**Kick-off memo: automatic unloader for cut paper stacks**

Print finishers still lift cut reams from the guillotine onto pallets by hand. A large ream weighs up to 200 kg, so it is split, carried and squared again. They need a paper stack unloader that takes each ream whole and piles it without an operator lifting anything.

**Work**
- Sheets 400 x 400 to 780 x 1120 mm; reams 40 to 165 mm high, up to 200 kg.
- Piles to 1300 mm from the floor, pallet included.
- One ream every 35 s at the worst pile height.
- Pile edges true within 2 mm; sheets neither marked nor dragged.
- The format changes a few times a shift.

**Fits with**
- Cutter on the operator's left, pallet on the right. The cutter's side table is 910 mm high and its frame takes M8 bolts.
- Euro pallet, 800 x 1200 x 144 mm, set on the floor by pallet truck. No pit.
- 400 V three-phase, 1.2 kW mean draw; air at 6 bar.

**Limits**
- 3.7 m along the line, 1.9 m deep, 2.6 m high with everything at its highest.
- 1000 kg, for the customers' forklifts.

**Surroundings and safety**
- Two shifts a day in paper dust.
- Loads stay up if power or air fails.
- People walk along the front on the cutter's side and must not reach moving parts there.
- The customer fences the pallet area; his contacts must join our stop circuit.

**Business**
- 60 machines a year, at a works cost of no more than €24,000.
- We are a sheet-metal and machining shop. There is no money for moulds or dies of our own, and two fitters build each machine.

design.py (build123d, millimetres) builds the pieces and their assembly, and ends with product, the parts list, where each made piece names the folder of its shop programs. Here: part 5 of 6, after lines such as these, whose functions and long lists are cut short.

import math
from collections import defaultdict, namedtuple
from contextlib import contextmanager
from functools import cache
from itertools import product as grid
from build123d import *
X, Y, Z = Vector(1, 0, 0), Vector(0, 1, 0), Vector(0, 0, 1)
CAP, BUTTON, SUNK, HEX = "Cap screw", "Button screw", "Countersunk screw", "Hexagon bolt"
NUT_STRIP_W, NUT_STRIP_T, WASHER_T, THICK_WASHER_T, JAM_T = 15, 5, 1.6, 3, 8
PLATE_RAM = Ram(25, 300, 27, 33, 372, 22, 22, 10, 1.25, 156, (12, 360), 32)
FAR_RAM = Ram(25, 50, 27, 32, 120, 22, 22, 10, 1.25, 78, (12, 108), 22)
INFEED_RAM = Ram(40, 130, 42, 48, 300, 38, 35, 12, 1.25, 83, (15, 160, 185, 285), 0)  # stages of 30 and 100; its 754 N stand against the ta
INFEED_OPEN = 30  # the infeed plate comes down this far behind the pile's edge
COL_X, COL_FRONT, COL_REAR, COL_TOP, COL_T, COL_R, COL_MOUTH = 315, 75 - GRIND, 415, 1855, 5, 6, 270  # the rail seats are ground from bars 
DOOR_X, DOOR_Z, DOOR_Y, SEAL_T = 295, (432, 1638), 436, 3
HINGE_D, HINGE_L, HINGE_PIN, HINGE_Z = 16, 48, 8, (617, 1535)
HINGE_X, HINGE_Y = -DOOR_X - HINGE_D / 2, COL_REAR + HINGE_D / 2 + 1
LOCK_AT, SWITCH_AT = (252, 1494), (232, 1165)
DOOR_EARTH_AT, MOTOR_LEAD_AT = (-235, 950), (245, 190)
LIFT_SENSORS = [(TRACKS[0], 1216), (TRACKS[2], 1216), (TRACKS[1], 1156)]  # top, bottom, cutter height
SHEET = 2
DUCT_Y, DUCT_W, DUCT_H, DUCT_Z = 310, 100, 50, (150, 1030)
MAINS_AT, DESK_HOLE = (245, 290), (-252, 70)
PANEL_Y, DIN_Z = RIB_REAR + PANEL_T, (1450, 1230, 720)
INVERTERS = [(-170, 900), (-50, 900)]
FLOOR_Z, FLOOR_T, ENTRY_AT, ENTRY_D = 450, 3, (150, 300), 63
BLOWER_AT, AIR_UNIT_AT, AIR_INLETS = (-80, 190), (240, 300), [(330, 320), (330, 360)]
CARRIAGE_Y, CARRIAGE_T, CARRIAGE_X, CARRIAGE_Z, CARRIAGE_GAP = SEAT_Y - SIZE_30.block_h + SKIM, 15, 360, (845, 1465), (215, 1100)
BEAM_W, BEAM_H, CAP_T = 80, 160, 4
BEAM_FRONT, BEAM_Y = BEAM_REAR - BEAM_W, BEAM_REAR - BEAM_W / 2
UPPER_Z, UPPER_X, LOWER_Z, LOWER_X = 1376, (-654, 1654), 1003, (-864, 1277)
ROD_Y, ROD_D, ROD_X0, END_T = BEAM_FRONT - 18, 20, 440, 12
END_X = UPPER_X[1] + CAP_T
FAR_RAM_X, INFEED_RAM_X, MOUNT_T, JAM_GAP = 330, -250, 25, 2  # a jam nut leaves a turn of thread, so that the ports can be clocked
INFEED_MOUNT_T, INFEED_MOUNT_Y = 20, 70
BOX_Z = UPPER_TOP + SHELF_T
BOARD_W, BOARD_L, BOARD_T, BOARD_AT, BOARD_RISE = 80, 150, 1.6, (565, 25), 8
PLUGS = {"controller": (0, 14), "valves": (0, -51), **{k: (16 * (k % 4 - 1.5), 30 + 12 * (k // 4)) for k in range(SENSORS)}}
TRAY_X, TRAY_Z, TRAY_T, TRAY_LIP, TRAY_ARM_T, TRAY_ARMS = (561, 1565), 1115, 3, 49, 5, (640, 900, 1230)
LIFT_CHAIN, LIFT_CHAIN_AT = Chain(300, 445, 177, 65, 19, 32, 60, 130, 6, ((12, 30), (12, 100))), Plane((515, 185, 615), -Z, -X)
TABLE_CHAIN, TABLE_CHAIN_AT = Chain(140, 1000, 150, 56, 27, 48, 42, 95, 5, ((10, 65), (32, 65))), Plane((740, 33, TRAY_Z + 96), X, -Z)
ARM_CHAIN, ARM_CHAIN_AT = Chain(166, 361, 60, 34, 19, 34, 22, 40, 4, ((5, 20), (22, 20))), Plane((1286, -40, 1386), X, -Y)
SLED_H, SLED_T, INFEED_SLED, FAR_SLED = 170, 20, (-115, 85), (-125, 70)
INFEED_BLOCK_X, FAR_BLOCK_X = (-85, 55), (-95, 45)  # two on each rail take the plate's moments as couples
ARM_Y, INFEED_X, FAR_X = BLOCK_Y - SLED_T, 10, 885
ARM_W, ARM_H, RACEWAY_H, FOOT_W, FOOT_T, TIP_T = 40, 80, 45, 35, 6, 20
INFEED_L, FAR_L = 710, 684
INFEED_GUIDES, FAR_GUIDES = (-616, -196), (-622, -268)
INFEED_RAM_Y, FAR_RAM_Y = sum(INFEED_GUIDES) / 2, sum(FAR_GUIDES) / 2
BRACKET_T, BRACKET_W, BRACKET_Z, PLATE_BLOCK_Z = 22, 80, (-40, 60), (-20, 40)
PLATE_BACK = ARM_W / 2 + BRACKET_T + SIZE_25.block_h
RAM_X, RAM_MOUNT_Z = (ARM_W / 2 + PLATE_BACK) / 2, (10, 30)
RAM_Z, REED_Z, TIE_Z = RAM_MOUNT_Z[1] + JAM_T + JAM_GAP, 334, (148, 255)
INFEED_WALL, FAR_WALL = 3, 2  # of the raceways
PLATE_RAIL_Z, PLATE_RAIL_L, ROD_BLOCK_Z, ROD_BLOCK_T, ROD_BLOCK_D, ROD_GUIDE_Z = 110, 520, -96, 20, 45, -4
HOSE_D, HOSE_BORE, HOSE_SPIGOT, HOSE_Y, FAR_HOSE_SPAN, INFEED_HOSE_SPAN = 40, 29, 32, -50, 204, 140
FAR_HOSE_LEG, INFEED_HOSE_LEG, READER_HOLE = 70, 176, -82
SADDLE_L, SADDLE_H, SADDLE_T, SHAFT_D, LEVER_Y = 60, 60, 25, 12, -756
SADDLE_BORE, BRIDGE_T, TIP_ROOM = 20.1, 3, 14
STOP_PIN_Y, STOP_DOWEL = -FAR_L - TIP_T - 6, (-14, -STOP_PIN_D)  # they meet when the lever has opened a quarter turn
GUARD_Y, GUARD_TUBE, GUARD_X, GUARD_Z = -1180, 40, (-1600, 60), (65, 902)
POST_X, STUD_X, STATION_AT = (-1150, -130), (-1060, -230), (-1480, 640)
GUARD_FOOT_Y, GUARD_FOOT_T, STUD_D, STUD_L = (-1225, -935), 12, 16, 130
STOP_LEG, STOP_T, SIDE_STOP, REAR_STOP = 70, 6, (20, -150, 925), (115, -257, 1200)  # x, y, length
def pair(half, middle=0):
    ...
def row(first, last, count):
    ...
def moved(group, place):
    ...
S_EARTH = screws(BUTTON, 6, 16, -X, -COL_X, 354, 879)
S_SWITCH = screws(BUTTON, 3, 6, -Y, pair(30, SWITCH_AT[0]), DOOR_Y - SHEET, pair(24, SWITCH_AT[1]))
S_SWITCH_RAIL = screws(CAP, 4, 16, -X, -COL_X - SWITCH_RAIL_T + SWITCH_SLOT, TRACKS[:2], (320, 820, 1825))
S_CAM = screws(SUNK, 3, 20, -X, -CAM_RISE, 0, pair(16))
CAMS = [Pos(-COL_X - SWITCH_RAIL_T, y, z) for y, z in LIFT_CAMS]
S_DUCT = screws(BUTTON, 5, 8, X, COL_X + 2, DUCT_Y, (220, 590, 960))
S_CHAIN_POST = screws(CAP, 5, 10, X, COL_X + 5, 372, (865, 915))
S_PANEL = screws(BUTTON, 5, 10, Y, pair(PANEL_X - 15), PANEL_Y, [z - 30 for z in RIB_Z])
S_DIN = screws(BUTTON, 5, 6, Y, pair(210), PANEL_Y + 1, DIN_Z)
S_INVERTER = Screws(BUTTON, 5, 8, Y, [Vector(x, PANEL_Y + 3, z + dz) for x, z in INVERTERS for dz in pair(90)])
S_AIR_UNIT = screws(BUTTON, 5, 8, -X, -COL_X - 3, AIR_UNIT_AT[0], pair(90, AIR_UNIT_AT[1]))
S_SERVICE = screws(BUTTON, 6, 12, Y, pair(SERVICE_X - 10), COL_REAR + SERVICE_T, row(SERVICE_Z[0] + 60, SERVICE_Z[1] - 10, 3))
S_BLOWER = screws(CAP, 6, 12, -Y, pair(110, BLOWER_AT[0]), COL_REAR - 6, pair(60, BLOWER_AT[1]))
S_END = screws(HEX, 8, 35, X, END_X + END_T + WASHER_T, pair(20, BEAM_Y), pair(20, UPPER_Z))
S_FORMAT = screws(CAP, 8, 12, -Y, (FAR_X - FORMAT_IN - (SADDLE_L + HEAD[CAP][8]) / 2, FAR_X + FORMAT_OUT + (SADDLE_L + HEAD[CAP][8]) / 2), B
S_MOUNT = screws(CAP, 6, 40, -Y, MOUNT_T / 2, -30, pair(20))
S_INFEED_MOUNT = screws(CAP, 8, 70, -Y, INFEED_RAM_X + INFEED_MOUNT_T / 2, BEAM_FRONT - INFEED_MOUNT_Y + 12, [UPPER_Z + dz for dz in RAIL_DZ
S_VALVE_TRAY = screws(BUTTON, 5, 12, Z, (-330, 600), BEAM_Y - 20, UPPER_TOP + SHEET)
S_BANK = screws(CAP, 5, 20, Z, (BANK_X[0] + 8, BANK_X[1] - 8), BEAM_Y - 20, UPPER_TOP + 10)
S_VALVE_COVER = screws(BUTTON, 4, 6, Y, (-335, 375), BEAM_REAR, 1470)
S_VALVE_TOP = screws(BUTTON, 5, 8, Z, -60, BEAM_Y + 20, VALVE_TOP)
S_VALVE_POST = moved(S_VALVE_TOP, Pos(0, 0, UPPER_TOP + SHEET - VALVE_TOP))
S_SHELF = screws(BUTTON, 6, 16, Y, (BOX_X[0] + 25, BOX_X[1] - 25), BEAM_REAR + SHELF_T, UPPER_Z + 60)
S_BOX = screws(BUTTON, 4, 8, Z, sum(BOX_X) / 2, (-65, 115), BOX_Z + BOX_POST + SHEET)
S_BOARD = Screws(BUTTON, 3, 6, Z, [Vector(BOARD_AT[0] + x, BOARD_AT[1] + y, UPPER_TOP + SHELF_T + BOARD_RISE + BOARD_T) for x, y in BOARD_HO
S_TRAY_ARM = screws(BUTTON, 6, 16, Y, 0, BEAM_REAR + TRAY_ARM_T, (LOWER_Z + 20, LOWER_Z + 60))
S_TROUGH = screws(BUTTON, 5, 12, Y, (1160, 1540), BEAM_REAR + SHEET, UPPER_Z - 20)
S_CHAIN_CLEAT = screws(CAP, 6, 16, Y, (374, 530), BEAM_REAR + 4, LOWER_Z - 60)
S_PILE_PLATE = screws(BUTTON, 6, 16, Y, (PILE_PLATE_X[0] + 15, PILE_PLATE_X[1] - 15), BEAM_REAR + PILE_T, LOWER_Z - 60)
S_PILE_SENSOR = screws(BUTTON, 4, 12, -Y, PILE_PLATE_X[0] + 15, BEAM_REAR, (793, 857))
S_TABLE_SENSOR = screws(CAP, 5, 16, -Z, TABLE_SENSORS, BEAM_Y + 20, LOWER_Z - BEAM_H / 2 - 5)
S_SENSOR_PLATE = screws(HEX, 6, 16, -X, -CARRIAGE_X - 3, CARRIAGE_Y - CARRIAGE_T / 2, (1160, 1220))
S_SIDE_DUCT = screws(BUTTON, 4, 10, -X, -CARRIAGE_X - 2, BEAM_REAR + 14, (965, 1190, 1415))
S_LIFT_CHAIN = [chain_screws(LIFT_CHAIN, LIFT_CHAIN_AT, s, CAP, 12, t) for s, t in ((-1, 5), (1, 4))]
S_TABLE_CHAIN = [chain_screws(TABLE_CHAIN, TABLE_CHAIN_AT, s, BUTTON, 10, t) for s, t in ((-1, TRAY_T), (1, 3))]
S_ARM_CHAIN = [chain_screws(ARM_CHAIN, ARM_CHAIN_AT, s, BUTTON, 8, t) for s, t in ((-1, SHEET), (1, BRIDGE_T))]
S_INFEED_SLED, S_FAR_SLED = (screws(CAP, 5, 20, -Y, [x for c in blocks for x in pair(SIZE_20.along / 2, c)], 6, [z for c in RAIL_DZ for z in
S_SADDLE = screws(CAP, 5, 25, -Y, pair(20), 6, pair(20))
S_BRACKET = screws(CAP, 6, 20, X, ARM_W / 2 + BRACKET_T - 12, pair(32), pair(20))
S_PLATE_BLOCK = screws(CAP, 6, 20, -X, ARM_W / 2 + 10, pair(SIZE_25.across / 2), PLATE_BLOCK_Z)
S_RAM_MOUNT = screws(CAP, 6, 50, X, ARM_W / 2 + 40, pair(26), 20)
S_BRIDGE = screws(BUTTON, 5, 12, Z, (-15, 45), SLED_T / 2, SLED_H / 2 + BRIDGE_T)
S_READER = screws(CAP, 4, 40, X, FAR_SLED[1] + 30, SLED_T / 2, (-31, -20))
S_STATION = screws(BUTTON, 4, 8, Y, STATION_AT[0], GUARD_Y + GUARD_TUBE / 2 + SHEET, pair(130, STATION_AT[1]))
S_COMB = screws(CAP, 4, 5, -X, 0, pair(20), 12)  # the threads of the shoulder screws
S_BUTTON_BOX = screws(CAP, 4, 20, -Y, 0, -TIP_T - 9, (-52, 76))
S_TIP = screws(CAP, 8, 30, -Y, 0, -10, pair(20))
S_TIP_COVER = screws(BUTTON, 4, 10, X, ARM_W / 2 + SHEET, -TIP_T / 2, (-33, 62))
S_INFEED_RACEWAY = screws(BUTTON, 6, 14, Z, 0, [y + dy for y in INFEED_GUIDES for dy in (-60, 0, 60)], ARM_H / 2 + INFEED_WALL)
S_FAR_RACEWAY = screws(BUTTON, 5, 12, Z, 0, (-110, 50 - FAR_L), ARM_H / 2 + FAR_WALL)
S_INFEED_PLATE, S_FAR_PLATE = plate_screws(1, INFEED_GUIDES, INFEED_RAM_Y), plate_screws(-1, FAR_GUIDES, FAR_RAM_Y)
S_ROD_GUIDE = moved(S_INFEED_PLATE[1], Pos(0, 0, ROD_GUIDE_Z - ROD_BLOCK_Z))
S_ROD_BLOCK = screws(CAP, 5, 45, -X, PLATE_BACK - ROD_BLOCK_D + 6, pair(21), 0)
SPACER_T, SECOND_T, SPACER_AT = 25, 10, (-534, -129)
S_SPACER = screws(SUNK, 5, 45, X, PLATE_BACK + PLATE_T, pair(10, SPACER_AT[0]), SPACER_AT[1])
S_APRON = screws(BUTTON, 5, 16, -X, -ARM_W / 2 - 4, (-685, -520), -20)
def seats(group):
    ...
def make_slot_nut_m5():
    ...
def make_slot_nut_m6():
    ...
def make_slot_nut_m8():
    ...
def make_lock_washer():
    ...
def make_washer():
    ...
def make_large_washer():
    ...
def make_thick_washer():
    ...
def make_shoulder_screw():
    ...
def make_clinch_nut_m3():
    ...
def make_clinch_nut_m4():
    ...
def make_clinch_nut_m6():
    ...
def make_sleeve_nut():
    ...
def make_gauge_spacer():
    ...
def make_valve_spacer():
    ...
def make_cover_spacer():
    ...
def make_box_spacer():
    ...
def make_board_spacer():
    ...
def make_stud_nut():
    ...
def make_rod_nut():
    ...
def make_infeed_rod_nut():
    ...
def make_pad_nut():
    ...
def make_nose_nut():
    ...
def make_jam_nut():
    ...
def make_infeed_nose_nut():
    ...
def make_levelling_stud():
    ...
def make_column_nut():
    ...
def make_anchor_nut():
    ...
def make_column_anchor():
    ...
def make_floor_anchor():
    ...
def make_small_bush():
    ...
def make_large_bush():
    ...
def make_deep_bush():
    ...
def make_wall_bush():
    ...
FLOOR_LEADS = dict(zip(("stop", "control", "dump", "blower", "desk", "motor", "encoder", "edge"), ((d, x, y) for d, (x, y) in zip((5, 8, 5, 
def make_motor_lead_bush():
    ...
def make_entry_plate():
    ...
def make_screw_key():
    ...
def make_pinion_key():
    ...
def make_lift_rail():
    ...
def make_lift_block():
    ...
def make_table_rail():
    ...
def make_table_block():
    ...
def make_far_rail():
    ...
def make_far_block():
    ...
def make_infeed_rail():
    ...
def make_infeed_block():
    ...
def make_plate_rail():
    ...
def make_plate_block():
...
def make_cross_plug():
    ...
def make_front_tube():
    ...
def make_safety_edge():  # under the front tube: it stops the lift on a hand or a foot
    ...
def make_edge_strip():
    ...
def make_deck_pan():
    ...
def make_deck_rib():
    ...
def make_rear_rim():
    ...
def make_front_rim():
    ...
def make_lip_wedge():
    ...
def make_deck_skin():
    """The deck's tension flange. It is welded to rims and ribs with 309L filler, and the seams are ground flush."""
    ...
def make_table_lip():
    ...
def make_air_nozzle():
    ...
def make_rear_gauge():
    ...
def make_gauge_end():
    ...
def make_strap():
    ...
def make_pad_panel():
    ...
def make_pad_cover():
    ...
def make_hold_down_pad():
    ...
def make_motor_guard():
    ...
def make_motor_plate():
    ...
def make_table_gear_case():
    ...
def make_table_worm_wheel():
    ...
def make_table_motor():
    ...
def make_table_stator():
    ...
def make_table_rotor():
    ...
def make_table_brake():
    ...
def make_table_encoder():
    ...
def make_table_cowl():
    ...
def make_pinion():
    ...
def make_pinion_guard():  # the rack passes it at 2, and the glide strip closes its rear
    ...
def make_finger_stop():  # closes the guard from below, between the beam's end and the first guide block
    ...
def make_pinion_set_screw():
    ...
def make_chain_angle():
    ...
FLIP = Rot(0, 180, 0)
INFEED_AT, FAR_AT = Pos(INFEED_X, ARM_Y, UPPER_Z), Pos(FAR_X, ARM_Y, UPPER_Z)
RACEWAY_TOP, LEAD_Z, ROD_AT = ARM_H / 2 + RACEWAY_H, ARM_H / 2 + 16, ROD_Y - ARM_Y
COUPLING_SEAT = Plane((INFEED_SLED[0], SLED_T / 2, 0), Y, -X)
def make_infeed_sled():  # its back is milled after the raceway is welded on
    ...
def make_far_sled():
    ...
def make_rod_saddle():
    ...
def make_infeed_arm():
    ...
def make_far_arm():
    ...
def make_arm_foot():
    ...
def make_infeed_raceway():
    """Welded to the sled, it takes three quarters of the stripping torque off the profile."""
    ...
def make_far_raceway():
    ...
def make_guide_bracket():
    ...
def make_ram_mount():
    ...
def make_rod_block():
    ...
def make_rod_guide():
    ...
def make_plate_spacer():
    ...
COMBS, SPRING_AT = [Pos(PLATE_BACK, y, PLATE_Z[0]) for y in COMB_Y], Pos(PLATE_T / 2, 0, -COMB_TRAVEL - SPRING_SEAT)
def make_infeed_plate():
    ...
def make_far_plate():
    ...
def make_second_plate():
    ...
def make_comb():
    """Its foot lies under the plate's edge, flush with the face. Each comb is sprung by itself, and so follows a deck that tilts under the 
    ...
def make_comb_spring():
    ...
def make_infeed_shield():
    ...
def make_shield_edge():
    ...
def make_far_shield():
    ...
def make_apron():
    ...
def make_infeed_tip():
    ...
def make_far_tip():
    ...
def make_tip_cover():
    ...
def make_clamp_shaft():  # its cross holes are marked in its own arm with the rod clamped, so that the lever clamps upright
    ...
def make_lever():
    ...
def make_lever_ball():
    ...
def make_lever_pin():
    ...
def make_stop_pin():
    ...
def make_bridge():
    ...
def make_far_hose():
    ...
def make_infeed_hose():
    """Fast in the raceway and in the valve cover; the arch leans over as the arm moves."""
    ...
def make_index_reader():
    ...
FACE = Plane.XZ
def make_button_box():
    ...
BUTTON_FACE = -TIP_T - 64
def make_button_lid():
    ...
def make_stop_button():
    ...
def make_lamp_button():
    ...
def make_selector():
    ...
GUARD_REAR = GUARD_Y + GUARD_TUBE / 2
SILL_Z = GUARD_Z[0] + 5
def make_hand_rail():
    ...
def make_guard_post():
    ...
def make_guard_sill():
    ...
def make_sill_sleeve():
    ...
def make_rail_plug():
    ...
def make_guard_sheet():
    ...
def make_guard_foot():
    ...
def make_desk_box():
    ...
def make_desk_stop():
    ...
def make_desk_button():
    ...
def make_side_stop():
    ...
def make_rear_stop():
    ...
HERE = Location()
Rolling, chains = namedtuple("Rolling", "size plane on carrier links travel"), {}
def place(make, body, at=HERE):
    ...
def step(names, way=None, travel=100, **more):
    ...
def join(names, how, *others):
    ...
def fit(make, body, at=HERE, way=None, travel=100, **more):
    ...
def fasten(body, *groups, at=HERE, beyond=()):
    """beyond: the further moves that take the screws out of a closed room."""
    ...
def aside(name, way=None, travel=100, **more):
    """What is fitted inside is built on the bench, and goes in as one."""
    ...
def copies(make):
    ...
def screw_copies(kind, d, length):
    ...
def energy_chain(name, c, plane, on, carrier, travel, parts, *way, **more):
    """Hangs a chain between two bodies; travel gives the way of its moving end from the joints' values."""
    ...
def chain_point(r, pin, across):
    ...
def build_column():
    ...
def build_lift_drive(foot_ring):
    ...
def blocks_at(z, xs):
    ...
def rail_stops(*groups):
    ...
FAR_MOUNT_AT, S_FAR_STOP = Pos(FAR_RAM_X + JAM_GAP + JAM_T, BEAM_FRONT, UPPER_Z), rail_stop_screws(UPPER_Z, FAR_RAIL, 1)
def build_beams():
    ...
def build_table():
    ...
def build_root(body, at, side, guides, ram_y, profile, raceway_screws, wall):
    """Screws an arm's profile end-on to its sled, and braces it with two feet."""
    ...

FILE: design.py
def build_plate(name, at, side, guides, ram_y, drop, plate_, shield, plate_screws_):
    """An arm's guides, cylinder and plate; drop is how far the plate is lowered."""
    body, slide, low = f"{name} arm", f"{name} plate", at * Pos(0, 0, -drop)
    hand = HERE if side > 0 else Rot(0, 0, 180)
    stations, ram = [at * Pos(0, y, 0) * hand for y in guides], at * Pos(0, ram_y, 0) * hand
    for k, s in enumerate(stations):
        seat = s * Pos(PLATE_BACK, 0, 0) * Rot(0, 0, -90)
        with aside(f"{name} guide {k + 1}", X * side):
            step(place(make_plate_rail, slide, Pos(0, 0, PLATE_RAIL_Z - drop) * seat) + place(make_plate_block, body, [Pos(0, 0, z) * seat for z in PLATE_BLOCK_Z]))
            fit(make_guide_bracket, body, s, -X * side)
            fasten(body, S_PLATE_BLOCK, at=s)
        fasten(body, S_BRACKET, at=s)
    axis = at * Pos(side * RAM_X, ram_y, RAM_Z)
    with aside(f"{name} plate cylinder", X * side):
        cylinder = place(make_plate_cylinder, body, axis)
        step(cylinder + place(make_plate_piston, slide, Pos(0, 0, -drop) * axis))
        fit(make_jam_nut, body, axis * Pos(0, 0, -JAM_GAP - JAM_T), -Z, 500)
        fit(make_ram_mount, body, ram, -Z, 500)
        join(fit(make_reed_switch, body, axis * Pos(0, 0, REED_Z), Y, 40), "snap", cylinder)
        join(fit(make_cable_tie, body, [axis * Pos(0, 0, z) * hand for z in TIE_Z], in_place="tied"), "tie", cylinder)
    fasten(body, S_RAM_MOUNT, at=ram)
    if side > 0:
        fit(make_rod_guide, slide, Pos(0, 0, ROD_GUIDE_Z - drop) * ram, -Z, 150)
    fit(make_rod_block, slide, Pos(0, 0, ROD_BLOCK_Z - drop) * ram, -Z, 50)
    fit(make_rod_nut, slide, low * Pos(side * RAM_X, ram_y, ROD_BLOCK_Z - ROD_BLOCK_T / 2 - 5), -Z, 20)
    with aside(f"{name} face", X * side):
        fit(plate_, slide, low)
        for k, comb in enumerate(COMBS * (side > 0)):
            fit(make_comb_spring, f"comb {k + 1}", low * comb * SPRING_AT, -Z, 30)
            fit(make_comb, f"comb {k + 1}", low * comb, -Z, 60)
            fit(make_shoulder_screw, slide, seats(moved(S_COMB, low * comb)), -X, 15)
    fasten(slide, plate_screws_[0], at=low)
    for nuts, z in [(plate_screws_[1], ROD_BLOCK_Z)] + [(S_ROD_GUIDE, ROD_GUIDE_Z)] * (side > 0):
        fit(make_sleeve_nut, slide, seats(moved(nuts, low)), X * side, 20)
        fasten(slide, S_ROD_BLOCK, at=Pos(0, 0, z - drop) * ram)
    clear_shield = fit(shield, slide, low, X * side)
    fit(make_large_washer, slide, [seat.offset(-WASHER_T) for seat in seats(moved(plate_screws_[2], low))], X * side, 10)
    fasten(slide, plate_screws_[2], at=low)
    return low, clear_shield


def bush_raceway(body, at, ram_y, duct, bush):
    for spot, way in (((0, ram_y - 30, RACEWAY_TOP), Z), *(((s * ARM_W / 2, ram_y + 28, LEAD_Z), X * s) for s in (-1, 1))):
        join(fit(bush, body, at * Plane(spot, Y, way).location, way, 10), "snap", duct)


def build_infeed_arm():
    body, at = "infeed arm", INFEED_AT
    sled_, duct = fit(make_infeed_sled, body, at), fit(make_infeed_raceway, body, at, -Y)
    join(duct, "weld", sled_)
    bush_raceway(body, at, INFEED_RAM_Y, duct, make_deep_bush)
    fit(make_infeed_block, body, blocks_at(UPPER_Z, [INFEED_X + x for x in INFEED_BLOCK_X]), Y)
    fasten(body, S_INFEED_SLED, at=at)
    build_root(body, at, 1, INFEED_GUIDES, INFEED_RAM_Y, make_infeed_arm, S_INFEED_RACEWAY, INFEED_WALL)
    fit(make_infeed_coupling, body, at * COUPLING_SEAT.offset(COUPLING_L).location * FLIP, -X, 20)
    fasten(body, S_INFEED_RACEWAY, at=at, beyond=[Z * 50])
    low, shield = build_plate("infeed", at, 1, INFEED_GUIDES, INFEED_RAM_Y, PLATE_RAM.stroke, make_infeed_plate, make_infeed_shield, S_INFEED_PLATE)
    join(fit(make_shield_edge, "infeed plate", low, Z, 30), "glue", shield)
    fit(make_plate_spacer, "infeed plate", low * Pos(0, *SPACER_AT), -X)
    fit(make_second_plate, "infeed plate", low, -X)
    fasten("infeed plate", S_SPACER, at=low)
    tip = at * Pos(0, -INFEED_L, 0)
    fit(make_infeed_tip, body, tip, -Y)
    fasten(body, S_TIP, at=tip)
    fit(make_button_box, body, tip, -Y)
    fasten(body, S_BUTTON_BOX, at=tip)
    buttons = [n for make, z in ((make_stop_button, 46), (make_lamp_button, 10), (make_selector, -22)) for n in place(make, body, tip * Pos(0, BUTTON_FACE, z) * FACE.location)]
    step(place(make_button_lid, body, tip) + buttons, -Y)
    fit(make_apron, body, at, -X)
    fasten(body, S_APRON, at=at)


def build_far_arm():
    body, at, tip = "far arm", FAR_AT, FAR_AT * Pos(0, -FAR_L, 0)
    fit(make_far_sled, body, at)
    fit(make_rod_saddle, body, at, Y)
    fasten(body, S_SADDLE, at=at)
    fit(make_far_block, body, blocks_at(UPPER_Z, [FAR_X + x for x in FAR_BLOCK_X]), Y)
    fasten(body, S_FAR_SLED, at=at)
    build_root(body, at, -1, FAR_GUIDES, FAR_RAM_Y, make_far_arm, S_FAR_RACEWAY, FAR_WALL)
    duct = fit(make_far_raceway, body, at, Z)
    bush_raceway(body, at, FAR_RAM_Y, duct, make_large_bush)
    join(fit(make_small_bush, body, at * Plane((ARM_W / 2, READER_HOLE, LEAD_Z), Y, X).location, X, 10), "snap", duct)
    fasten(body, S_FAR_RACEWAY, at=at, beyond=[Z * 50])
    build_plate("far", at, -1, FAR_GUIDES, FAR_RAM_Y, 0, make_far_plate, make_far_shield, S_FAR_PLATE)
    end = fit(make_far_tip, body, tip, -Y)
    fasten(body, S_TIP, at=tip)
    join(fit(make_stop_pin, body, tip * Plane((STOP_DOWEL[0], 12 - TIP_T, STOP_DOWEL[1]), X, -Y).location, -Y, 20), "press", end)
    fit(make_index_reader, body, at, X, 40)
    fasten(body, S_READER, at=at)


INFEED_REEDS = [CUSHION + INFEED_RAM.stroke + PISTON_T / 2 - out for out in (0, INFEED_OPEN)]  # open, and at the pile's edge
FAR_AXIS, FAR_REED = Plane((FAR_RAM_X, ROD_Y, UPPER_Z), Y, -X), CUSHION + FAR_RAM.stroke + PISTON_T / 2


def build_arms():
    """Each arm is built on the bench with its blocks, and runs onto its rails from their end."""
    with aside("infeed arm", path=[[340, 0, 0], [0, -100, 0]]):
        build_infeed_arm()
    with aside("infeed cylinder", path=[[-20, 0, 0], [0, -100, 0]]):
        cylinder = place(make_infeed_cylinder, "lift", INFEED_AXIS)
        step(cylinder + place(make_infeed_piston, "infeed arm", INFEED_AXIS.offset(-INFEED_OPEN)))
        fit(make_infeed_mount, "lift", HERE, X, 150)
        fit(make_infeed_nose_nut, "lift", INFEED_AXIS.offset(-INFEED_MOUNT_T - 10), X, 120)
        fit(make_infeed_rod_nut, "infeed arm", INFEED_AT * COUPLING_SEAT.offset(COUPLING_L).location, X, 30)
        for at in (INFEED_AXIS.offset(s) for s in INFEED_REEDS):
            switch = fit(make_infeed_reed_switch, "lift", at, -Z, 30)
            join(fit(make_switch_strap, "lift", at, in_place="tied"), "tie", cylinder, switch)
    fasten("lift", S_INFEED_MOUNT)
    with aside("far cylinder", -Y):
        cylinder = place(make_far_cylinder, "lift", FAR_AXIS)
        step(cylinder + place(make_far_piston, "push rod", FAR_AXIS))
        fit(make_jam_nut, "lift", FAR_AXIS.offset(-JAM_GAP - JAM_T), X, 100)
        fit(make_cylinder_mount, "lift", FAR_MOUNT_AT, X, 100)
        fit(make_rod_nut, "push rod", Plane((ROD_X0 - COUPLING_L, ROD_Y, UPPER_Z), Y, -X), X, 30)
        fit(make_rod_coupling, "push rod", Plane((ROD_X0 - COUPLING_L, ROD_Y, UPPER_Z), Y, X), X, 30)
        join(fit(make_reed_switch, "lift", FAR_AXIS.offset(FAR_REED), -Z, 40), "snap", cylinder)
    fasten("lift", S_MOUNT, at=FAR_MOUNT_AT)
    with aside("far arm", X, 950):
        build_far_arm()
    fasten("lift", S_FORMAT)
    rail_stops(S_FAR_STOP)
    fit(make_push_rod, "push rod", Plane((ROD_X0, ROD_Y, UPPER_Z), Y, X), X, 1300)
    with aside("end plate", X):
        plate = fit(make_end_plate, "lift")
        join(fit(make_rod_bush, "lift", Plane((END_X, ROD_Y, UPPER_Z), Y, X), X, 20), "press", plate)
    fit(make_washer, "lift", [seat.offset(-WASHER_T) for seat in seats(S_END)], X, 10)
    fasten("lift", S_END)
    fit(make_rod_flag, "push rod", Plane((ROD_X0 + ROD_L + 33, ROD_Y, UPPER_Z), Y, X), X, 20)

    shaft, tip, hub = fit(make_clamp_shaft, "lever", FAR_AT, -Y, 800), FAR_AT * Pos(0, -FAR_L, 0), FAR_AT * Pos(0, LEVER_Y, 0)
    join(fit(make_stop_pin, "lever", FAR_AT * Pos(0, STOP_PIN_Y, -SHAFT_D / 2), Z, 30), "press", shaft)
    fit(make_tip_cover, "far arm", tip, -Y)
    fasten("far arm", S_TIP_COVER, at=tip)
    lever = place(make_lever, "lever", hub)
    step(lever + place(make_lever_ball, "lever", hub), -Y, 50)
    join(fit(make_lever_pin, "lever", hub * Pos(-12, 0, 0) * Rot(0, 90, 0), X, 30), "press", shaft, lever)
    bridge = fit(make_bridge, "far arm", FAR_AT, Z)
    fasten("far arm", S_BRIDGE, at=FAR_AT)
    join(fit(make_far_hose, "far arm", FAR_AT * Pos(0, HOSE_Y + FAR_HOSE_SPAN / 2, SLED_H / 2 + BRIDGE_T), Z, 20), "snap", bridge, ["Far raceway-1"])


def build_services():
    fit(make_valve_tray, "lift", HERE, Z, 30)
    fasten("lift", S_VALVE_TRAY)
    fit(make_valve_bank, "lift", HERE, Z)
    fasten("lift", S_BANK)
    fit(make_valve_spacer, "lift", seats(S_VALVE_POST), Z, 15)
    with aside("valve cover", path=[[0, 0, 85], [0, -30, 0]]):
        cover = fit(make_valve_cover, "lift")
        join(fit(make_clinch_nut_m4, "lift", [Plane((p.X, VALVE_REAR - SHEET, p.Z), X, -Y) for p in S_VALVE_COVER.at], -Y, 10), "press", cover)
    fasten("lift", S_VALVE_COVER, S_VALVE_TOP)
    join(fit(make_small_bush, "lift", [Plane((x, BEAM_FRONT, TUBE_Z), X, -Y) for x in TUBE_PORTS + LEAD_PORTS], -Y, 6), "snap", cover)
    join(fit(make_infeed_hose, "infeed arm", INFEED_AT * Pos(0, HOSE_Y + INFEED_HOSE_SPAN / 2, RACEWAY_TOP), Z, 20), "snap", ["Infeed raceway-1"], cover)
    fit(make_box_shelf, "lift", HERE, Y)
    fasten("lift", S_SHELF)
    fit(make_board_spacer, "lift", [Pos(p.X, p.Y, BOX_Z) for p in S_BOARD.at], Z, 10)
    fit(make_box_spacer, "lift", [Pos(p.X, p.Y, BOX_Z) for p in S_BOX.at], Z, 10)
    fit(make_valve_board, "lift", Pos(*BOARD_AT, BOX_Z + BOARD_RISE), Z)
    fasten("lift", S_BOARD)
    fit(make_box_cover, "lift", HERE, Z)
    fasten("lift", S_BOX)
    fit(make_chain_trough, "lift", HERE, Y)
    fasten("lift", S_TROUGH)
    energy_chain("arm", ARM_CHAIN, ARM_CHAIN_AT, "lift", "far arm", lambda pose: pose["far arm"] + pose["format"], (make_arm_chain_end, make_arm_inner_link, make_arm_outer_link), Y)
    fasten("lift", S_ARM_CHAIN[0])
    fasten("far arm", S_ARM_CHAIN[1])
    with aside("chain tray", Y, 400):
        tray_ = fit(make_chain_tray, "lift")
        join(fit(make_tray_arm, "lift", [Pos(x, 0, 0) for x in TRAY_ARMS], -Z), "weld", tray_)
    fasten("lift", *(moved(S_TRAY_ARM, Pos(x, 0, 0)) for x in TRAY_ARMS))
    energy_chain("table", TABLE_CHAIN, TABLE_CHAIN_AT, "lift", "table", lambda pose: pose["table"], (make_table_chain_end, make_table_inner_link, make_table_outer_link), path=[[0, 0, 55], [1900, 0, 0]])
    fasten("table", S_TABLE_CHAIN[1])
    fasten("lift", S_TABLE_CHAIN[0])
    fit(make_pile_plate, "lift", HERE, Y)
    fasten("lift", S_PILE_PLATE)
    fit(make_pile_sensor, "lift", HERE, Y)
    fasten("lift", S_PILE_SENSOR)
    fit(make_table_sensor, "lift", [Pos(p.X, p.Y, LOWER_Z - BEAM_H / 2) for p in S_TABLE_SENSOR.at], -Z)
    fasten("lift", S_TABLE_SENSOR)
    fit(make_switch_rail, "column", HERE, -X, 20)
    fasten("column", S_SWITCH_RAIL)
    fit(make_switch_cam, "column", CAMS, -X, 20)
    fasten("column", *(moved(S_CAM, at) for at in CAMS))
    fit(make_sensor_plate, "lift", HERE, -X)
    fasten("lift", S_SENSOR_PLATE)
    fit(make_lift_sensor, "lift", [Plane((-CARRIAGE_X - 3, y, z), -Y, -X) for y, z in LIFT_SENSORS], -X, 40)
    for body, at, duct, lid, group in (("lift", SIDE_DUCT_AT, make_side_duct, make_side_duct_lid, S_SIDE_DUCT), ("column", DUCT_AT, make_column_duct, make_column_duct_lid, S_DUCT)):
        floor = fit(duct, body, at, group.out, 60)
        fasten(body, group)
        join(fit(lid, body, at, group.out, 20), "snap", floor)
    fit(make_chain_post, "column", HERE, X)
    fasten("column", S_CHAIN_POST)
    with aside("lift chain", path=[[0, 0, -160], [300, 0, 0]]):
        energy_chain("lift", LIFT_CHAIN, LIFT_CHAIN_AT, "column", "lift", lambda pose: -pose["lift"], (make_lift_chain_end, make_lift_inner_link, make_lift_outer_link))
        fit(make_chain_cleat, "lift", HERE, -Y)
        fasten("lift", S_LIFT_CHAIN[1])
    fasten("lift", S_CHAIN_CLEAT)
    fasten("column", S_LIFT_CHAIN[0])


def build_cabinet(shell):
    with aside("blower", Y, 260):
        fit(make_service_panel, "column")
        fit(make_blower, "column", BLOWER_ON, -Y)
        fasten("column", S_BLOWER)
        fit(make_intake_filter, "column", BLOWER_ON * BLOWER_IN.location, X, 20)
        fit(make_relief_valve, "column", BLOWER_ON * RELIEF_AT.location, -Z, 20)
    fasten("column", S_SERVICE)
    fit(make_air_unit, "column", Pos(-COL_X, *AIR_UNIT_AT) * Rot(0, 0, 90), -X)
    fasten("column", S_AIR_UNIT)
    with aside("switchgear", Y, 300):
        fit(make_mounting_plate, "column")
        rails = fit(make_hat_rail, "column", [Pos(0, PANEL_Y, z) for z in DIN_Z], Y)
        fasten("column", S_DIN)
        for make, k, xs in ((make_breaker, 0, (-165, -105)), (make_power_supply, 0, (-20,)), (make_contactor, 0, (60, 112, 164)), (make_controller, 1, (-90,)), (make_safety_relay, 1, (60, 88)), (make_terminal_row, 2, (0,))):
            join(fit(make, "column", [Pos(x, PANEL_Y, DIN_Z[k]) for x in xs], Y), "snap", [rails[k]])
        for make, (x, z) in zip((make_lift_inverter, make_table_inverter), INVERTERS):
            fit(make, "column", Pos(x, PANEL_Y, z), Y)
        fasten("column", S_INVERTER)
    fasten("column", S_PANEL)
    join(fit(make_door_seal, "column", HERE, Y), "glue", shell)
    with aside("door", path=[[0, 0, 25], [0, 150, 0]]):
        door = fit(make_door, "column")
        sockets = fit(make_hinge_socket, "column", [Pos(HINGE_X, HINGE_Y, z) for z in HINGE_Z], -X)
        join(sockets, "weld", door)
        stud = Plane((DOOR_EARTH_AT[0], DOOR_Y - SHEET, DOOR_EARTH_AT[1]), X, -Y)
        join(fit(make_earth_stud, "column", stud, -Y, 20), "weld", door)
        fit(make_earth_nut, "column", stud.offset(1), -Y, 20)
        fit(make_main_switch, "column", SWITCH_ON, Y, 70)
        fasten("column", S_SWITCH)
    fit(make_door_lock, "column", Plane((LOCK_AT[0], DOOR_Y, LOCK_AT[1]), X, Y), Y, 45)


def anchor(spots, grip):
    fit(make_floor_anchor, "column", spots, Z)
    fit(make_anchor_nut, "column", [at * Pos(0, 0, grip) for at in spots], Z)


def build_guard():
    fit(make_guard_foot, "column", [Pos(x, 0, 0) for x in STUD_X], Z)
    anchor([Pos(x, GUARD_FOOT_Y[1] - 25, 0) for x in STUD_X], GUARD_FOOT_T)
    fit(make_levelling_stud, "column", [Pos(x, GUARD_Y, STUD_L) for x in STUD_X], Z, 20)
    fit(make_stud_nut, "column", [Pos(x, GUARD_Y, SILL_Z - 14.8) for x in STUD_X], Z, 90)
    with aside("guard", Z, 80):
        rail_z = GUARD_Z[1] - GUARD_TUBE / 2
        top = fit(make_hand_rail, "column", Plane((GUARD_X[0], GUARD_Y, rail_z), Z, X))
        join(fit(make_rail_plug, "column", Pos(GUARD_X[1], GUARD_Y, rail_z), X) + fit(make_rail_plug, "column", Pos(GUARD_X[0] + 3, GUARD_Y, rail_z), -X), "weld", top)
        posts = fit(make_guard_post, "column", [Pos(x, GUARD_Y, GUARD_Z[0]) for x in POST_X], -Z)
        sill = fit(make_guard_sill, "column", Plane((POST_X[0] + GUARD_TUBE / 2, GUARD_Y, SILL_Z + GUARD_TUBE / 2), Z, X), -Y)
        join(fit(make_sill_sleeve, "column", [Pos(x, GUARD_Y, SILL_Z) for x in STUD_X], -Z, 50), "weld", sill)
        join(posts, "weld", top, sill)
        join(fit(make_guard_sheet, "column", HERE, Y), "weld", top, posts, sill)
        x, z = STATION_AT
        face = [Pos(x + dx, GUARD_REAR - 45, z + dz) * FACE.location for dx, dz in ((0, 105), *grid(pair(24), row(-110, 40, 4)))]
        step(place(make_desk_box, "column") + place(make_desk_stop, "column", face[0]) + place(make_desk_button, "column", face[1:]), -Y)
        fasten("column", S_STATION)
    fit(make_stud_nut, "column", [Pos(x, GUARD_Y, SILL_Z + GUARD_TUBE) for x in STUD_X], Z, 30)
    for make, (x, y, length), at in ((make_side_stop, SIDE_STOP, Pos(SIDE_STOP[0], SIDE_STOP[1] - SIDE_STOP[2], 0) * Rot(0, 0, 90)), (make_rear_stop, REAR_STOP, Pos(*REAR_STOP[:2], 0))):
        fit(make, "column", at, Z)
        anchor([at * Pos(s, 42, 0) for s in (80, length - 80)], STOP_T)


column_shell, foot_bearing = build_column()
build_lift_drive(foot_bearing)
build_beams()
build_arms()
build_table()
build_services()
build_cabinet(column_shell)
build_guard()

if __name__ == "__main__":
    assembly = Compound(children=[
        *copies(make_base_plate),  # Base plate
        *copies(make_column_shell),  # Column shell
        *copies(make_left_rail_seat),  # Left rail seat
        *copies(make_right_rail_seat),  # Right rail seat
        *copies(make_cabinet_floor),  # Cabinet floor
        *copies(make_column_rib),  # Column rib
        *copies(make_lock_tab),  # Lock tab
        *copies(make_lower_rear_wall),  # Lower rear wall
        *copies(make_upper_rear_wall),  # Upper rear wall
        *copies(make_motor_saddle),  # Motor saddle
        *copies(make_head_plate),  # Head plate
        *copies(make_gusset),  # Gusset
        *copies(make_hood_lug),  # Hood lug
        *copies(make_hinge_pin),  # Hinge pin
        *copies(make_anchor_disc),  # Anchor disc
        *copies(make_column_anchor),  # Column anchor
        *copies(make_column_nut),  # Column nut
        *copies(make_front_cover),  # Front cover
        *copies(make_hatch),  # Hatch
        *copies(make_earth_nut),  # Earth nut
        *copies(make_motor_lead_bush),  # Motor lead bush
        *copies(make_entry_plate),  # Entry plate
        *copies(make_wall_bush),  # Wall bush
        *copies(make_filter_mat),  # Filter mat
        *copies(make_gland),  # Gland
        *copies(make_gland_nut),  # Gland nut
        *copies(make_rail_dowel),  # Rail dowel
        *copies(make_lift_rail),  # Lift rail
        *copies(make_lift_rail_cap),  # Lift rail cap
        *copies(make_lift_block),  # Lift block
        *copies(make_foot_housing),  # Foot housing
        *copies(make_foot_outer_ring),  # Foot outer ring
        *copies(make_foot_inner_ring),  # Foot inner ring
        *copies(make_foot_buffer),  # Foot buffer
        *copies(make_ball_screw),  # Ball screw
        *copies(make_ball_nut),  # Ball nut
        *copies(make_safety_nut),  # Safety nut
        *copies(make_carriage_plate),  # Carriage plate
        *copies(make_left_upright),  # Left upright
        *copies(make_right_upright),  # Right upright
        *copies(make_nut_bracket),  # Nut bracket
        *copies(make_nut_gusset),  # Nut gusset
        *copies(make_thrust_housing),  # Thrust housing
        *copies(make_thrust_outer_ring),  # Thrust outer ring
        *copies(make_thrust_inner_ring),  # Thrust inner ring
        *copies(make_lock_nut),  # Lock nut
        *copies(make_thrust_spacer),  # Thrust spacer
        *copies(make_screw_key),  # Screw key
        *copies(make_lift_gear_case),  # Lift gear case
        *copies(make_lift_motor),  # Lift motor
        *copies(make_lift_stator),  # Lift stator
        *copies(make_lift_brake),  # Lift brake
        *copies(make_lift_encoder),  # Lift encoder

        *copies(make_lift_cowl),  # Lift cowl
        *copies(make_lift_worm_wheel),  # Lift worm wheel
        *copies(make_lift_rotor),  # Lift rotor
        *copies(make_end_washer),  # End washer
        *copies(make_head_buffer),  # Head buffer
        *copies(make_hood),  # Hood
        *copies(make_lower_beam),  # Lower beam
        *copies(make_slot_nut_m8),  # Slot nut m8
        *copies(make_slot_nut_m5),  # Slot nut m5
        *copies(make_slot_nut_m6),  # Slot nut m6
        *copies(make_table_nut_strip),  # Table nut strip
        *copies(make_table_rail),  # Table rail
        *copies(make_rail_cap),  # Rail cap
        *copies(make_table_block),  # Table block
        *copies(make_rail_stop),  # Rail stop
        *copies(make_buffer_bar),  # Buffer bar
        *copies(make_table_buffer),  # Table buffer
        *copies(make_end_switch),  # End switch
        *copies(make_beam_bush),  # Beam bush
        *copies(make_rack),  # Rack
        *copies(make_glide_strip),  # Glide strip
        *copies(make_beam_cap),  # Beam cap
        *copies(make_lock_washer),  # Lock washer
        *copies(make_upper_beam),  # Upper beam
        *copies(make_infeed_nut_strip),  # Infeed nut strip
        *copies(make_far_nut_strip),  # Far nut strip
        *copies(make_infeed_rail),  # Infeed rail
        *copies(make_index_strip),  # Index strip
        *copies(make_far_rail),  # Far rail
        *copies(make_open_beam_cap),  # Open beam cap
        *copies(make_infeed_sled),  # Infeed sled
        *copies(make_infeed_raceway),  # Infeed raceway
        *copies(make_deep_bush),  # Deep bush
        *copies(make_infeed_block),  # Infeed block
        *copies(make_infeed_arm),  # Infeed arm
        *copies(make_arm_foot),  # Arm foot
        *copies(make_infeed_coupling),  # Infeed coupling
        *copies(make_plate_rail),  # Plate rail
        *copies(make_plate_block),  # Plate block
        *copies(make_guide_bracket),  # Guide bracket
        *copies(make_plate_cylinder),  # Plate cylinder
        *copies(make_plate_piston),  # Plate piston
        *copies(make_jam_nut),  # Jam nut
        *copies(make_ram_mount),  # Ram mount
        *copies(make_reed_switch),  # Reed switch
        *copies(make_cable_tie),  # Cable tie
        *copies(make_rod_guide),  # Rod guide
        *copies(make_rod_block),  # Rod block
        *copies(make_rod_nut),  # Rod nut
        *copies(make_infeed_plate),  # Infeed plate
        *copies(make_comb_spring),  # Comb spring
        *copies(make_comb),  # Comb
        *copies(make_shoulder_screw),  # Shoulder screw
        *copies(make_sleeve_nut),  # Sleeve nut
        *copies(make_infeed_shield),  # Infeed shield
        *copies(make_large_washer),  # Large washer
        *copies(make_shield_edge),  # Shield edge
        *copies(make_plate_spacer),  # Plate spacer
        *copies(make_second_plate),  # Second plate
        *copies(make_infeed_tip),  # Infeed tip
        *copies(make_button_box),  # Button box
        *copies(make_stop_button),  # Stop button
        *copies(make_lamp_button),  # Lamp button
        *copies(make_selector),  # Selector
        *copies(make_button_lid),  # Button lid
        *copies(make_apron),  # Apron
        *copies(make_infeed_cylinder),  # Infeed cylinder
        *copies(make_infeed_piston),  # Infeed piston
        *copies(make_infeed_mount),  # Infeed mount
        *copies(make_infeed_nose_nut),  # Infeed nose nut
        *copies(make_infeed_rod_nut),  # Infeed rod nut
        *copies(make_infeed_reed_switch),  # Infeed reed switch
        *copies(make_switch_strap),  # Switch strap
        *copies(make_far_cylinder),  # Far cylinder
        *copies(make_far_piston),  # Far piston
        *copies(make_cylinder_mount),  # Cylinder mount
        *copies(make_rod_coupling),  # Rod coupling
        *copies(make_far_sled),  # Far sled
        *copies(make_rod_saddle),  # Rod saddle
        *copies(make_far_block),  # Far block
        *copies(make_far_arm),  # Far arm
        *copies(make_far_raceway),  # Far raceway
        *copies(make_large_bush),  # Large bush
        *copies(make_small_bush),  # Small bush
        *copies(make_far_plate),  # Far plate
        *copies(make_far_shield),  # Far shield
        *copies(make_far_tip),  # Far tip
        *copies(make_stop_pin),  # Stop pin
        *copies(make_index_reader),  # Index reader
        *copies(make_push_rod),  # Push rod
        *copies(make_end_plate),  # End plate
        *copies(make_rod_bush),  # Rod bush
        *copies(make_washer),  # Washer
        *copies(make_rod_flag),  # Rod flag
        *copies(make_clamp_shaft),  # Clamp shaft
        *copies(make_tip_cover),  # Tip cover
        *copies(make_lever),  # Lever
        *copies(make_lever_ball),  # Lever ball
        *copies(make_lever_pin),  # Lever pin
        *copies(make_bridge),  # Bridge
        *copies(make_far_hose),  # Far hose
        *copies(make_back_plate),  # Back plate
        *copies(make_back_stiffener),  # Back stiffener
        *copies(make_stop_dog),  # Stop dog
        *copies(make_motor_seat),  # Motor seat
        *copies(make_spine),  # Spine
        *copies(make_spine_plug),  # Spine plug
        *copies(make_air_stub),  # Air stub
        *copies(make_cross_tube),  # Cross tube
        *copies(make_front_tube),  # Front tube
        *copies(make_deck_pan),  # Deck pan
        *copies(make_rear_rim),  # Rear rim
        *copies(make_front_rim),  # Front rim
        *copies(make_deck_rib),  # Deck rib
        *copies(make_lip_wedge),  # Lip wedge
        *copies(make_table_lip),  # Table lip
        *copies(make_deck_skin),  # Deck skin
        *copies(make_air_nozzle),  # Air nozzle
        *copies(make_safety_edge),  # Safety edge
        *copies(make_edge_strip),  # Edge strip
        *copies(make_cross_plug),  # Cross plug
        *copies(make_clamp_strip),  # Clamp strip
        *copies(make_strap),  # Strap
        *copies(make_gauge_spacer),  # Gauge spacer
        *copies(make_rear_gauge),  # Rear gauge
        *copies(make_gauge_end),  # Gauge end
        *copies(make_motor_plate),  # Motor plate
        *copies(make_table_gear_case),  # Table gear case
        *copies(make_table_motor),  # Table motor
        *copies(make_table_stator),  # Table stator
        *copies(make_table_brake),  # Table brake
        *copies(make_table_encoder),  # Table encoder
        *copies(make_table_cowl),  # Table cowl
        *copies(make_table_worm_wheel),  # Table worm wheel
        *copies(make_table_rotor),  # Table rotor
        *copies(make_pinion_guard),  # Pinion guard
        *copies(make_clinch_nut_m3),  # Clinch nut m3
        *copies(make_pinion_key),  # Pinion key
        *copies(make_pinion),  # Pinion
        *copies(make_pinion_set_screw),  # Pinion set screw
        *copies(make_finger_stop),  # Finger stop
        *copies(make_motor_cleat),  # Motor cleat
        *copies(make_thick_washer),  # Thick washer
        *copies(make_chain_angle),  # Chain angle
        *copies(make_pad_panel),  # Pad panel
        *copies(make_clinch_nut_m6),  # Clinch nut m6
        *copies(make_pad_cylinder),  # Pad cylinder
        *copies(make_pad_piston),  # Pad piston
        *copies(make_pad_reed_switch),  # Pad reed switch
        *copies(make_nose_nut),  # Nose nut
        *copies(make_pad_nut),  # Pad nut
        *copies(make_hold_down_pad),  # Hold down pad
        *copies(make_cover_spacer),  # Cover spacer
        *copies(make_pad_cover),  # Pad cover
        *copies(make_motor_guard),  # Motor guard
        *copies(make_valve_tray),  # Valve tray
        *copies(make_valve_bank),  # Valve bank
        *copies(make_valve_spacer),  # Valve spacer
        *copies(make_valve_cover),  # Valve cover
        *copies(make_clinch_nut_m4),  # Clinch nut m4
        *copies(make_infeed_hose),  # Infeed hose
        *copies(make_box_shelf),  # Box shelf
        *copies(make_board_spacer),  # Board spacer
        *copies(make_box_spacer),  # Box spacer
        *copies(make_valve_board),  # Valve board
        *copies(make_box_cover),  # Box cover
        *copies(make_chain_trough),  # Chain trough
        *copies(make_arm_chain_end),  # Arm chain end
        *copies(make_arm_inner_link),  # Arm inner link
        *copies(make_arm_outer_link),  # Arm outer link
        *copies(make_chain_tray),  # Chain tray
        *copies(make_tray_arm),  # Tray arm
        *copies(make_table_chain_end),  # Table chain end
        *copies(make_table_inner_link),  # Table inner link
        *copies(make_table_outer_link),  # Table outer link
        *copies(make_pile_plate),  # Pile plate
        *copies(make_pile_sensor),  # Pile sensor
        *copies(make_table_sensor),  # Table sensor
        *copies(make_switch_rail),  # Switch rail
        *copies(make_switch_cam),  # Switch cam
        *copies(make_sensor_plate),  # Sensor plate
        *copies(make_lift_sensor),  # Lift sensor
        *copies(make_side_duct),  # Side duct
        *copies(make_side_duct_lid),  # Side duct lid
        *copies(make_column_duct),  # Column duct
        *copies(make_column_duct_lid),  # Column duct lid
        *copies(make_chain_post),  # Chain post
        *copies(make_lift_chain_end),  # Lift chain end
        *copies(make_lift_inner_link),  # Lift inner link
        *copies(make_lift_outer_link),  # Lift outer link
        *copies(make_chain_cleat),  # Chain cleat
        *copies(make_service_panel),  # Service panel
        *copies(make_blower),  # Blower
        *copies(make_intake_filter),  # Intake filter
        *copies(make_relief_valve),  # Relief valve
        *copies(make_air_unit),  # Air unit
        *copies(make_mounting_plate),  # Mounting plate
        *copies(make_hat_rail),  # Hat rail
        *copies(make_breaker),  # Breaker
        *copies(make_power_supply),  # Power supply
        *copies(make_contactor),  # Contactor
        *copies(make_controller),  # Controller
        *copies(make_safety_relay),  # Safety relay
        *copies(make_terminal_row),  # Terminal row
        *copies(make_lift_inverter),  # Lift inverter
        *copies(make_table_inverter),  # Table inverter
        *copies(make_door_seal),  # Door seal
        *copies(make_door),  # Door
        *copies(make_hinge_socket),  # Hinge socket
        *copies(make_earth_stud),  # Earth stud
        *copies(make_main_switch),  # Main switch
        *copies(make_door_lock),  # Door lock
        *copies(make_guard_foot),  # Guard foot
        *copies(make_floor_anchor),  # Floor anchor
        *copies(make_anchor_nut),  # Anchor nut
        *copies(make_levelling_stud),  # Levelling stud
        *copies(make_stud_nut),  # Stud nut
        *copies(make_hand_rail),  # Hand rail
        *copies(make_rail_plug),  # Rail plug
        *copies(make_guard_post),  # Guard post
        *copies(make_guard_sill),  # Guard sill
        *copies(make_sill_sleeve),  # Sill sleeve
        *copies(make_guard_sheet),  # Guard sheet
        *copies(make_desk_box),  # Desk box
        *copies(make_desk_stop),  # Desk stop
        *copies(make_desk_button),  # Desk button
        *copies(make_side_stop),  # Side stop
        *copies(make_rear_stop),  # Rear stop
        *screw_copies(BUTTON, 3, 5),  # Button screw M3x5
        *screw_copies(BUTTON, 3, 6),  # Button screw M3x6
        *screw_copies(BUTTON, 4, 6),  # Button screw M4x6
        *screw_copies(BUTTON, 4, 8),  # Button screw M4x8
        *screw_copies(BUTTON, 4, 10),  # Button screw M4x10
        *screw_copies(BUTTON, 4, 12),  # Button screw M4x12
        *screw_copies(BUTTON, 5, 6),  # Button screw M5x6
        *screw_copies(BUTTON, 5, 8),  # Button screw M5x8
        *screw_copies(BUTTON, 5, 10),  # Button screw M5x10
        *screw_copies(BUTTON, 5, 12),  # Button screw M5x12
        *screw_copies(BUTTON, 5, 16),  # Button screw M5x16
        *screw_copies(BUTTON, 5, 20),  # Button screw M5x20
        *screw_copies(BUTTON, 6, 12),  # Button screw M6x12
        *screw_copies(BUTTON, 6, 14),  # Button screw M6x14
        *screw_copies(BUTTON, 6, 16),  # Button screw M6x16
        *screw_copies(BUTTON, 6, 20),  # Button screw M6x20
        *screw_copies(BUTTON, 8, 25),  # Button screw M8x25
        *screw_copies(BUTTON, 8, 30),  # Button screw M8x30
        *screw_copies(CAP, 4, 16),  # Cap screw M4x16
        *screw_copies(CAP, 4, 20),  # Cap screw M4x20
        *screw_copies(CAP, 4, 40),  # Cap screw M4x40
        *screw_copies(CAP, 5, 10),  # Cap screw M5x10
        *screw_copies(CAP, 5, 16),  # Cap screw M5x16
        *screw_copies(CAP, 5, 20),  # Cap screw M5x20
        *screw_copies(CAP, 5, 25),  # Cap screw M5x25
        *screw_copies(CAP, 5, 45),  # Cap screw M5x45
        *screw_copies(CAP, 6, 12),  # Cap screw M6x12
        *screw_copies(CAP, 6, 16),  # Cap screw M6x16
        *screw_copies(CAP, 6, 20),  # Cap screw M6x20
        *screw_copies(CAP, 6, 40),  # Cap screw M6x40
        *screw_copies(CAP, 6, 50),  # Cap screw M6x50
        *screw_copies(CAP, 6, 80),  # Cap screw M6x80
        *screw_copies(CAP, 8, 12),  # Cap screw M8x12
        *screw_copies(CAP, 8, 20),  # Cap screw M8x20
        *screw_copies(CAP, 8, 25),  # Cap screw M8x25
        *screw_copies(CAP, 8, 30),  # Cap screw M8x30
        *screw_copies(CAP, 8, 40),  # Cap screw M8x40
        *screw_copies(CAP, 8, 55),  # Cap screw M8x55
        *screw_copies(CAP, 8, 70),  # Cap screw M8x70
        *screw_copies(CAP, 8, 100),  # Cap screw M8x100
        *screw_copies(HEX, 5, 8),  # Hexagon bolt M5x8
        *screw_copies(HEX, 6, 16),  # Hexagon bolt M6x16
        *screw_copies(HEX, 6, 20),  # Hexagon bolt M6x20
        *screw_copies(HEX, 8, 35),  # Hexagon bolt M8x35
        *screw_copies(SUNK, 3, 20),  # Countersunk screw M3x20
        *screw_copies(SUNK, 4, 20),  # Countersunk screw M4x20
        *screw_copies(SUNK, 5, 12),  # Countersunk screw M5x12
        *screw_copies(SUNK, 5, 25),  # Countersunk screw M5x25
        *screw_copies(SUNK, 5, 30),  # Countersunk screw M5x30
        *screw_copies(SUNK, 5, 45),  # Countersunk screw M5x45
        *screw_copies(SUNK, 6, 20),  # Countersunk screw M6x20
    ])

    # Supply rails
    #   400 V, three phases and earth, 1.6 A in the mean: from the hall through the main switch; one 4 A breaker for the drives, one for blower and 24 V supply.
    #   Earth leaves the mains cord at its gland for the terminal row, and goes on to column and door; each motor has its own in its cable.
    #   24 V 5 A from the power supply: controller, safety relay, contactor coils, and the valve board (fused at 1.1 A), which feeds valves and sensors.
    #   Air at 6 bar through the filter regulator and its dump valve, outside the cabinet, to the valve terminal.
    #   The ream floats on 430 l/min at 23 mbar. At that flow the blower gives 74 mbar, of which the hose takes 29; its relief valve opens when the nozzles are shut.
    # Drivers
    #   Lift motor (1.9 A, 2.9 A at its peak) and table motor (0.8 A, 1.2 A): each has an inverter, whose brake output lifts its brake; one cable of 7 x 1 mm2 carries both.
    #   Lowering gives back 360 W for 6 s of a cycle, into the lift inverter's resistor.
    #   Both encoders go to the controller's counters. The blower has a contactor. The six valves (42 mA each) have a transistor each on the valve board.
    #   Sixteen signals plug into the valve board, and the control cable takes them to the controller: three lift switches, three table switches and two end switches,
    #   pile sensor, index reader, and the reed switches of both plates (raised), infeed arm (open, at the pile's edge), far arm (closed) and the three hold-downs (raised, in series).
    # Stop circuit
    #   The stop buttons on the infeed arm and on the guard lie in series on two channels of the safety relay. It opens two contactors ahead of the inverters,
    #   takes their torque off, lets both brakes fall and drops the dump valve; the lamp button resets it. A second relay watches the safety edge under the table, in series with the first.
    #   The site's fence and light curtain round the pallet join the same circuit
    cables = []
    LEAD, SHEATH, TUBE, AIR, EARTH = "black rubber", "#55585c rubber", "#151515 plastic", "#2a6fb0 plastic", "#8fb52a plastic"

    def cable(d, finish, *route, bend=3.5):
        """A route lists corners (x, y, z), the name of the body that those after it lie on, and lanes. Corners are rounded to bend x d."""
        points, body = [], "column"
        for item in route:
            if isinstance(item, str):
                body = item
            else:
                points += item if isinstance(item, list) else [(body, Vector(item), None)]
        through = [(points[0][0], points[0][1], points[1][1] - points[0][1])]
        for (_, before, _), (body, p, way), (_, after, _) in zip(points, points[1:], points[2:]):
            a, b = (p - before).normalized(), (after - p).normalized()
            half = math.radians(a.get_angle(b)) / 2
            if way is not None or half < 0.002:
                through.append((body, p, a if way is None else way))
            else:
                r = max(bend * d, d / math.tan(half))
                lead, inward = r * math.tan(half), (b - a).normalized() * r * (1 / math.cos(half) - 1)
                through += [(body, p - a * lead, a), *[(body, p + inward, a + b)] * (half > 0.35), (body, p + b * lead, b)]
        through.append((points[-1][0], points[-1][1], points[-1][1] - points[-2][1]))
        through = [step for step, last in zip(through, [None, *through]) if last is None or (step[1] - last[1]).length > 0.5]
        cables.append({"d": d, "finish": finish, "through": [[body, [round(v, 2) for v in p], [round(v, 4) for v in way.normalized()]] for body, p, way in through]})

    def chain_lane(name, across):
        """Through the middle of each link, from the fixed end to the moving one."""
        r = chains[name]
        pins = chain_pins(r.size)
        pins = [pins[0] - r.size.end, *pins, pins[-1] - r.size.end]
        spots = [Vector(chain_point(r, pin, abs(across - r.plane.origin.dot(Vector(*map(abs, r.plane.z_dir)))))) for pin in pins]
        return [(body, (a + b) / 2, b - a) for body, a, b in zip([r.on, *r.links, r.carrier], spots, spots[1:])]

    def arch_lane(body, x, rear_y, span, top, inward):
        """Forward through a corrugated arch whose middle lies at the height top."""
        r = span / 2 - inward
        return [(body, Vector(x, rear_y - span / 2 + r * math.cos(a), top + r * math.sin(a)), Vector(0, -math.sin(a), math.cos(a))) for a in row(0, math.pi, 7)]

    def to_plug(plug, over=1520):
        x, y = BOARD_AT[0] + PLUGS[plug][0], BOARD_AT[1] + PLUGS[plug][1]
        return (x, y, over), (x, y, BOX_Z + BOARD_RISE + BOARD_T)

    def up_the_column(y, x, top):
        """From the foot of the column up its duct, and down into the lift's chain."""
        return (DUCT_X, y, top), (x, LIFT_LEGS[1], top), chain_lane("lift", x), "lift"

    def through_the_floor(lead):
        _, x, y = FLOOR_LEADS[lead]
        return [("column", Vector(ENTRY_AT[0] + x, ENTRY_AT[1] + y, FLOOR_Z + dz), None) for dz in (55, -55)]

    def to_the_table(x, z):
        return (x, LIFT_LEGS[0], z), (x, TABLE_LEGS[1], z), chain_lane("table", z), "table"

    DUCT_X, LIFT_LEGS, TABLE_LEGS = COL_X + DUCT_H / 2 + 1, pair(LIFT_CHAIN.radius, LIFT_CHAIN_AT.origin.Y), pair(TABLE_CHAIN.radius, TABLE_CHAIN_AT.origin.Y)
    DEVICE_Y, TERMINALS_Z, (SWITCH_X, SWITCH_Z) = PANEL_Y + 22, DIN_Z[2] - 30, SWITCH_AT
    (LIFT_INVERTER_X, INVERTER_Z), TABLE_INVERTER_X = INVERTERS[0], INVERTERS[1][0]
    INVERTER_TOP, INVERTER_FOOT, (AIR_Y, AIR_Z) = INVERTER_Z + 78, INVERTER_Z - 78, AIR_UNIT_AT

    # In the cabinet. The main switch sits in the door, so its leads twist along the hinge side; the ties that hold them are left off
    cable(10, LEAD, (*MAINS_AT, COL_TOP + 30), (*MAINS_AT, 1700), (-235, 390, 1700), (-235, 390, 1290), (SWITCH_X, 410, 1290), (SWITCH_X, 410, SWITCH_Z + 30))
    cable(8, SHEATH, (SWITCH_X - 25, 400, SWITCH_Z), (-252, 400, SWITCH_Z), (-252, 372, 1575), (-165, DEVICE_Y + 10, 1575), (-165, DEVICE_Y + 10, DIN_Z[0] + 42.5))
    for d, x0, h0, x1, h1, loop in ((6, -152, 42.5, -105, 42.5, 75), (6, -160, -42.5, 60, -39, -110), (6, -105, -42.5, -20, -62.5, -90), (6, 60, 39, 112, 39, 70)):
        cable(d, SHEATH, *((x, DEVICE_Y, DIN_Z[0] + dz) for x, dz in ((x0, h0), (x0, loop), (x1, loop), (x1, h1))))
    cable(6, SHEATH, *((x, DEVICE_Y + 14, DIN_Z[0] + dz) for x, dz in ((-90, -42.5), (-90, -130), (152, -130), (152, -39))))
    cable(5, SHEATH, *((x, DEVICE_Y - 8, z) for x, z in ((-10, DIN_Z[1] + 50), (-10, 1310), (176, 1310), (176, DIN_Z[0] - 39))))
    cable(3, SHEATH, *((x, DEVICE_Y + 20, DIN_Z[1] + dz) for x, dz in ((56, 50), (56, 75), (92, 75), (92, 50))))
    earth, (door_x, door_z) = S_EARTH.at[0] + X * 13, DOOR_EARTH_AT
    cable(4, EARTH, *((MAINS_AT[0] + 7.5, MAINS_AT[1], z) for z in (COL_TOP - 12, 1760)), (298, 228, 1690), (298, 228, 785), (140, 228, 785), (140, 228, DIN_Z[2] + 30))
    cable(4, EARTH, (-130, DEVICE_Y, DIN_Z[2] + 30), (-130, DEVICE_Y, 785), (-295, DEVICE_Y + 10, 785), (earth.X, earth.Y, 820), tuple(earth - Z * 3))
    cable(4, EARTH, tuple(earth + Z * 3), (earth.X, earth.Y, 1010), (door_x - 15, 380, 1010), (door_x, DOOR_Y - 14, 1010), (door_x, DOOR_Y - 14, door_z + 3))
    for x0, x1, y in ((104, LIFT_INVERTER_X, 345), (120, TABLE_INVERTER_X, 335)):
        cable(6, SHEATH, (x0, DEVICE_Y + 25, DIN_Z[0] - 39), (x0, DEVICE_Y + 25, 1360), (x0, y, 1310), (x0, y, 1100), (x1, 300, 1030), (x1, 300, INVERTER_TOP))
    for x0, z0, x1, z1 in ((-35, DIN_Z[0] - 62.5, -90, DIN_Z[1] + 50), (0, DIN_Z[0] - 62.5, 54, DIN_Z[1] + 50), (74, DIN_Z[0] - 39, 60, DIN_Z[1] + 50), (126, DIN_Z[0] - 39, 66, DIN_Z[1] + 50), (-170, DIN_Z[1] - 50, -190, INVERTER_TOP), (-70, DIN_Z[1] - 50, -65, INVERTER_TOP),
                           (66, DIN_Z[1] - 50, 70, DIN_Z[2] + 30), (82, DIN_Z[1] - 50, 85, DIN_Z[2] + 30), (94, DIN_Z[1] - 50, 100, DIN_Z[2] + 30), (5, DIN_Z[1] - 50, 30, DIN_Z[2] + 30), (54, DIN_Z[1] - 50, 50, DIN_Z[2] + 30)):
        cable(5, SHEATH, (x0, DEVICE_Y + 5, z0), (x0, DEVICE_Y + 5, z0 - 25), (x1, DEVICE_Y + 5, z1 + 25), (x1, DEVICE_Y + 5, z1))
    cable(8, SHEATH, (170, DEVICE_Y + 25, DIN_Z[0] + 39), (170, DEVICE_Y + 25, DIN_Z[0] + 85), (170, 330, DIN_Z[0] + 85), (170, 330, 600), through_the_floor("blower"),
          (BLOWER_AT[0], 185, 330), (BLOWER_AT[0], 185, BLOWER_AT[1] - 15), (BLOWER_AT[0], COL_REAR - 185, BLOWER_AT[1] - 15))
    (air_y, air_z), (dump_y, dump_z), unit_x = *AIR_INLETS, -COL_X - 40
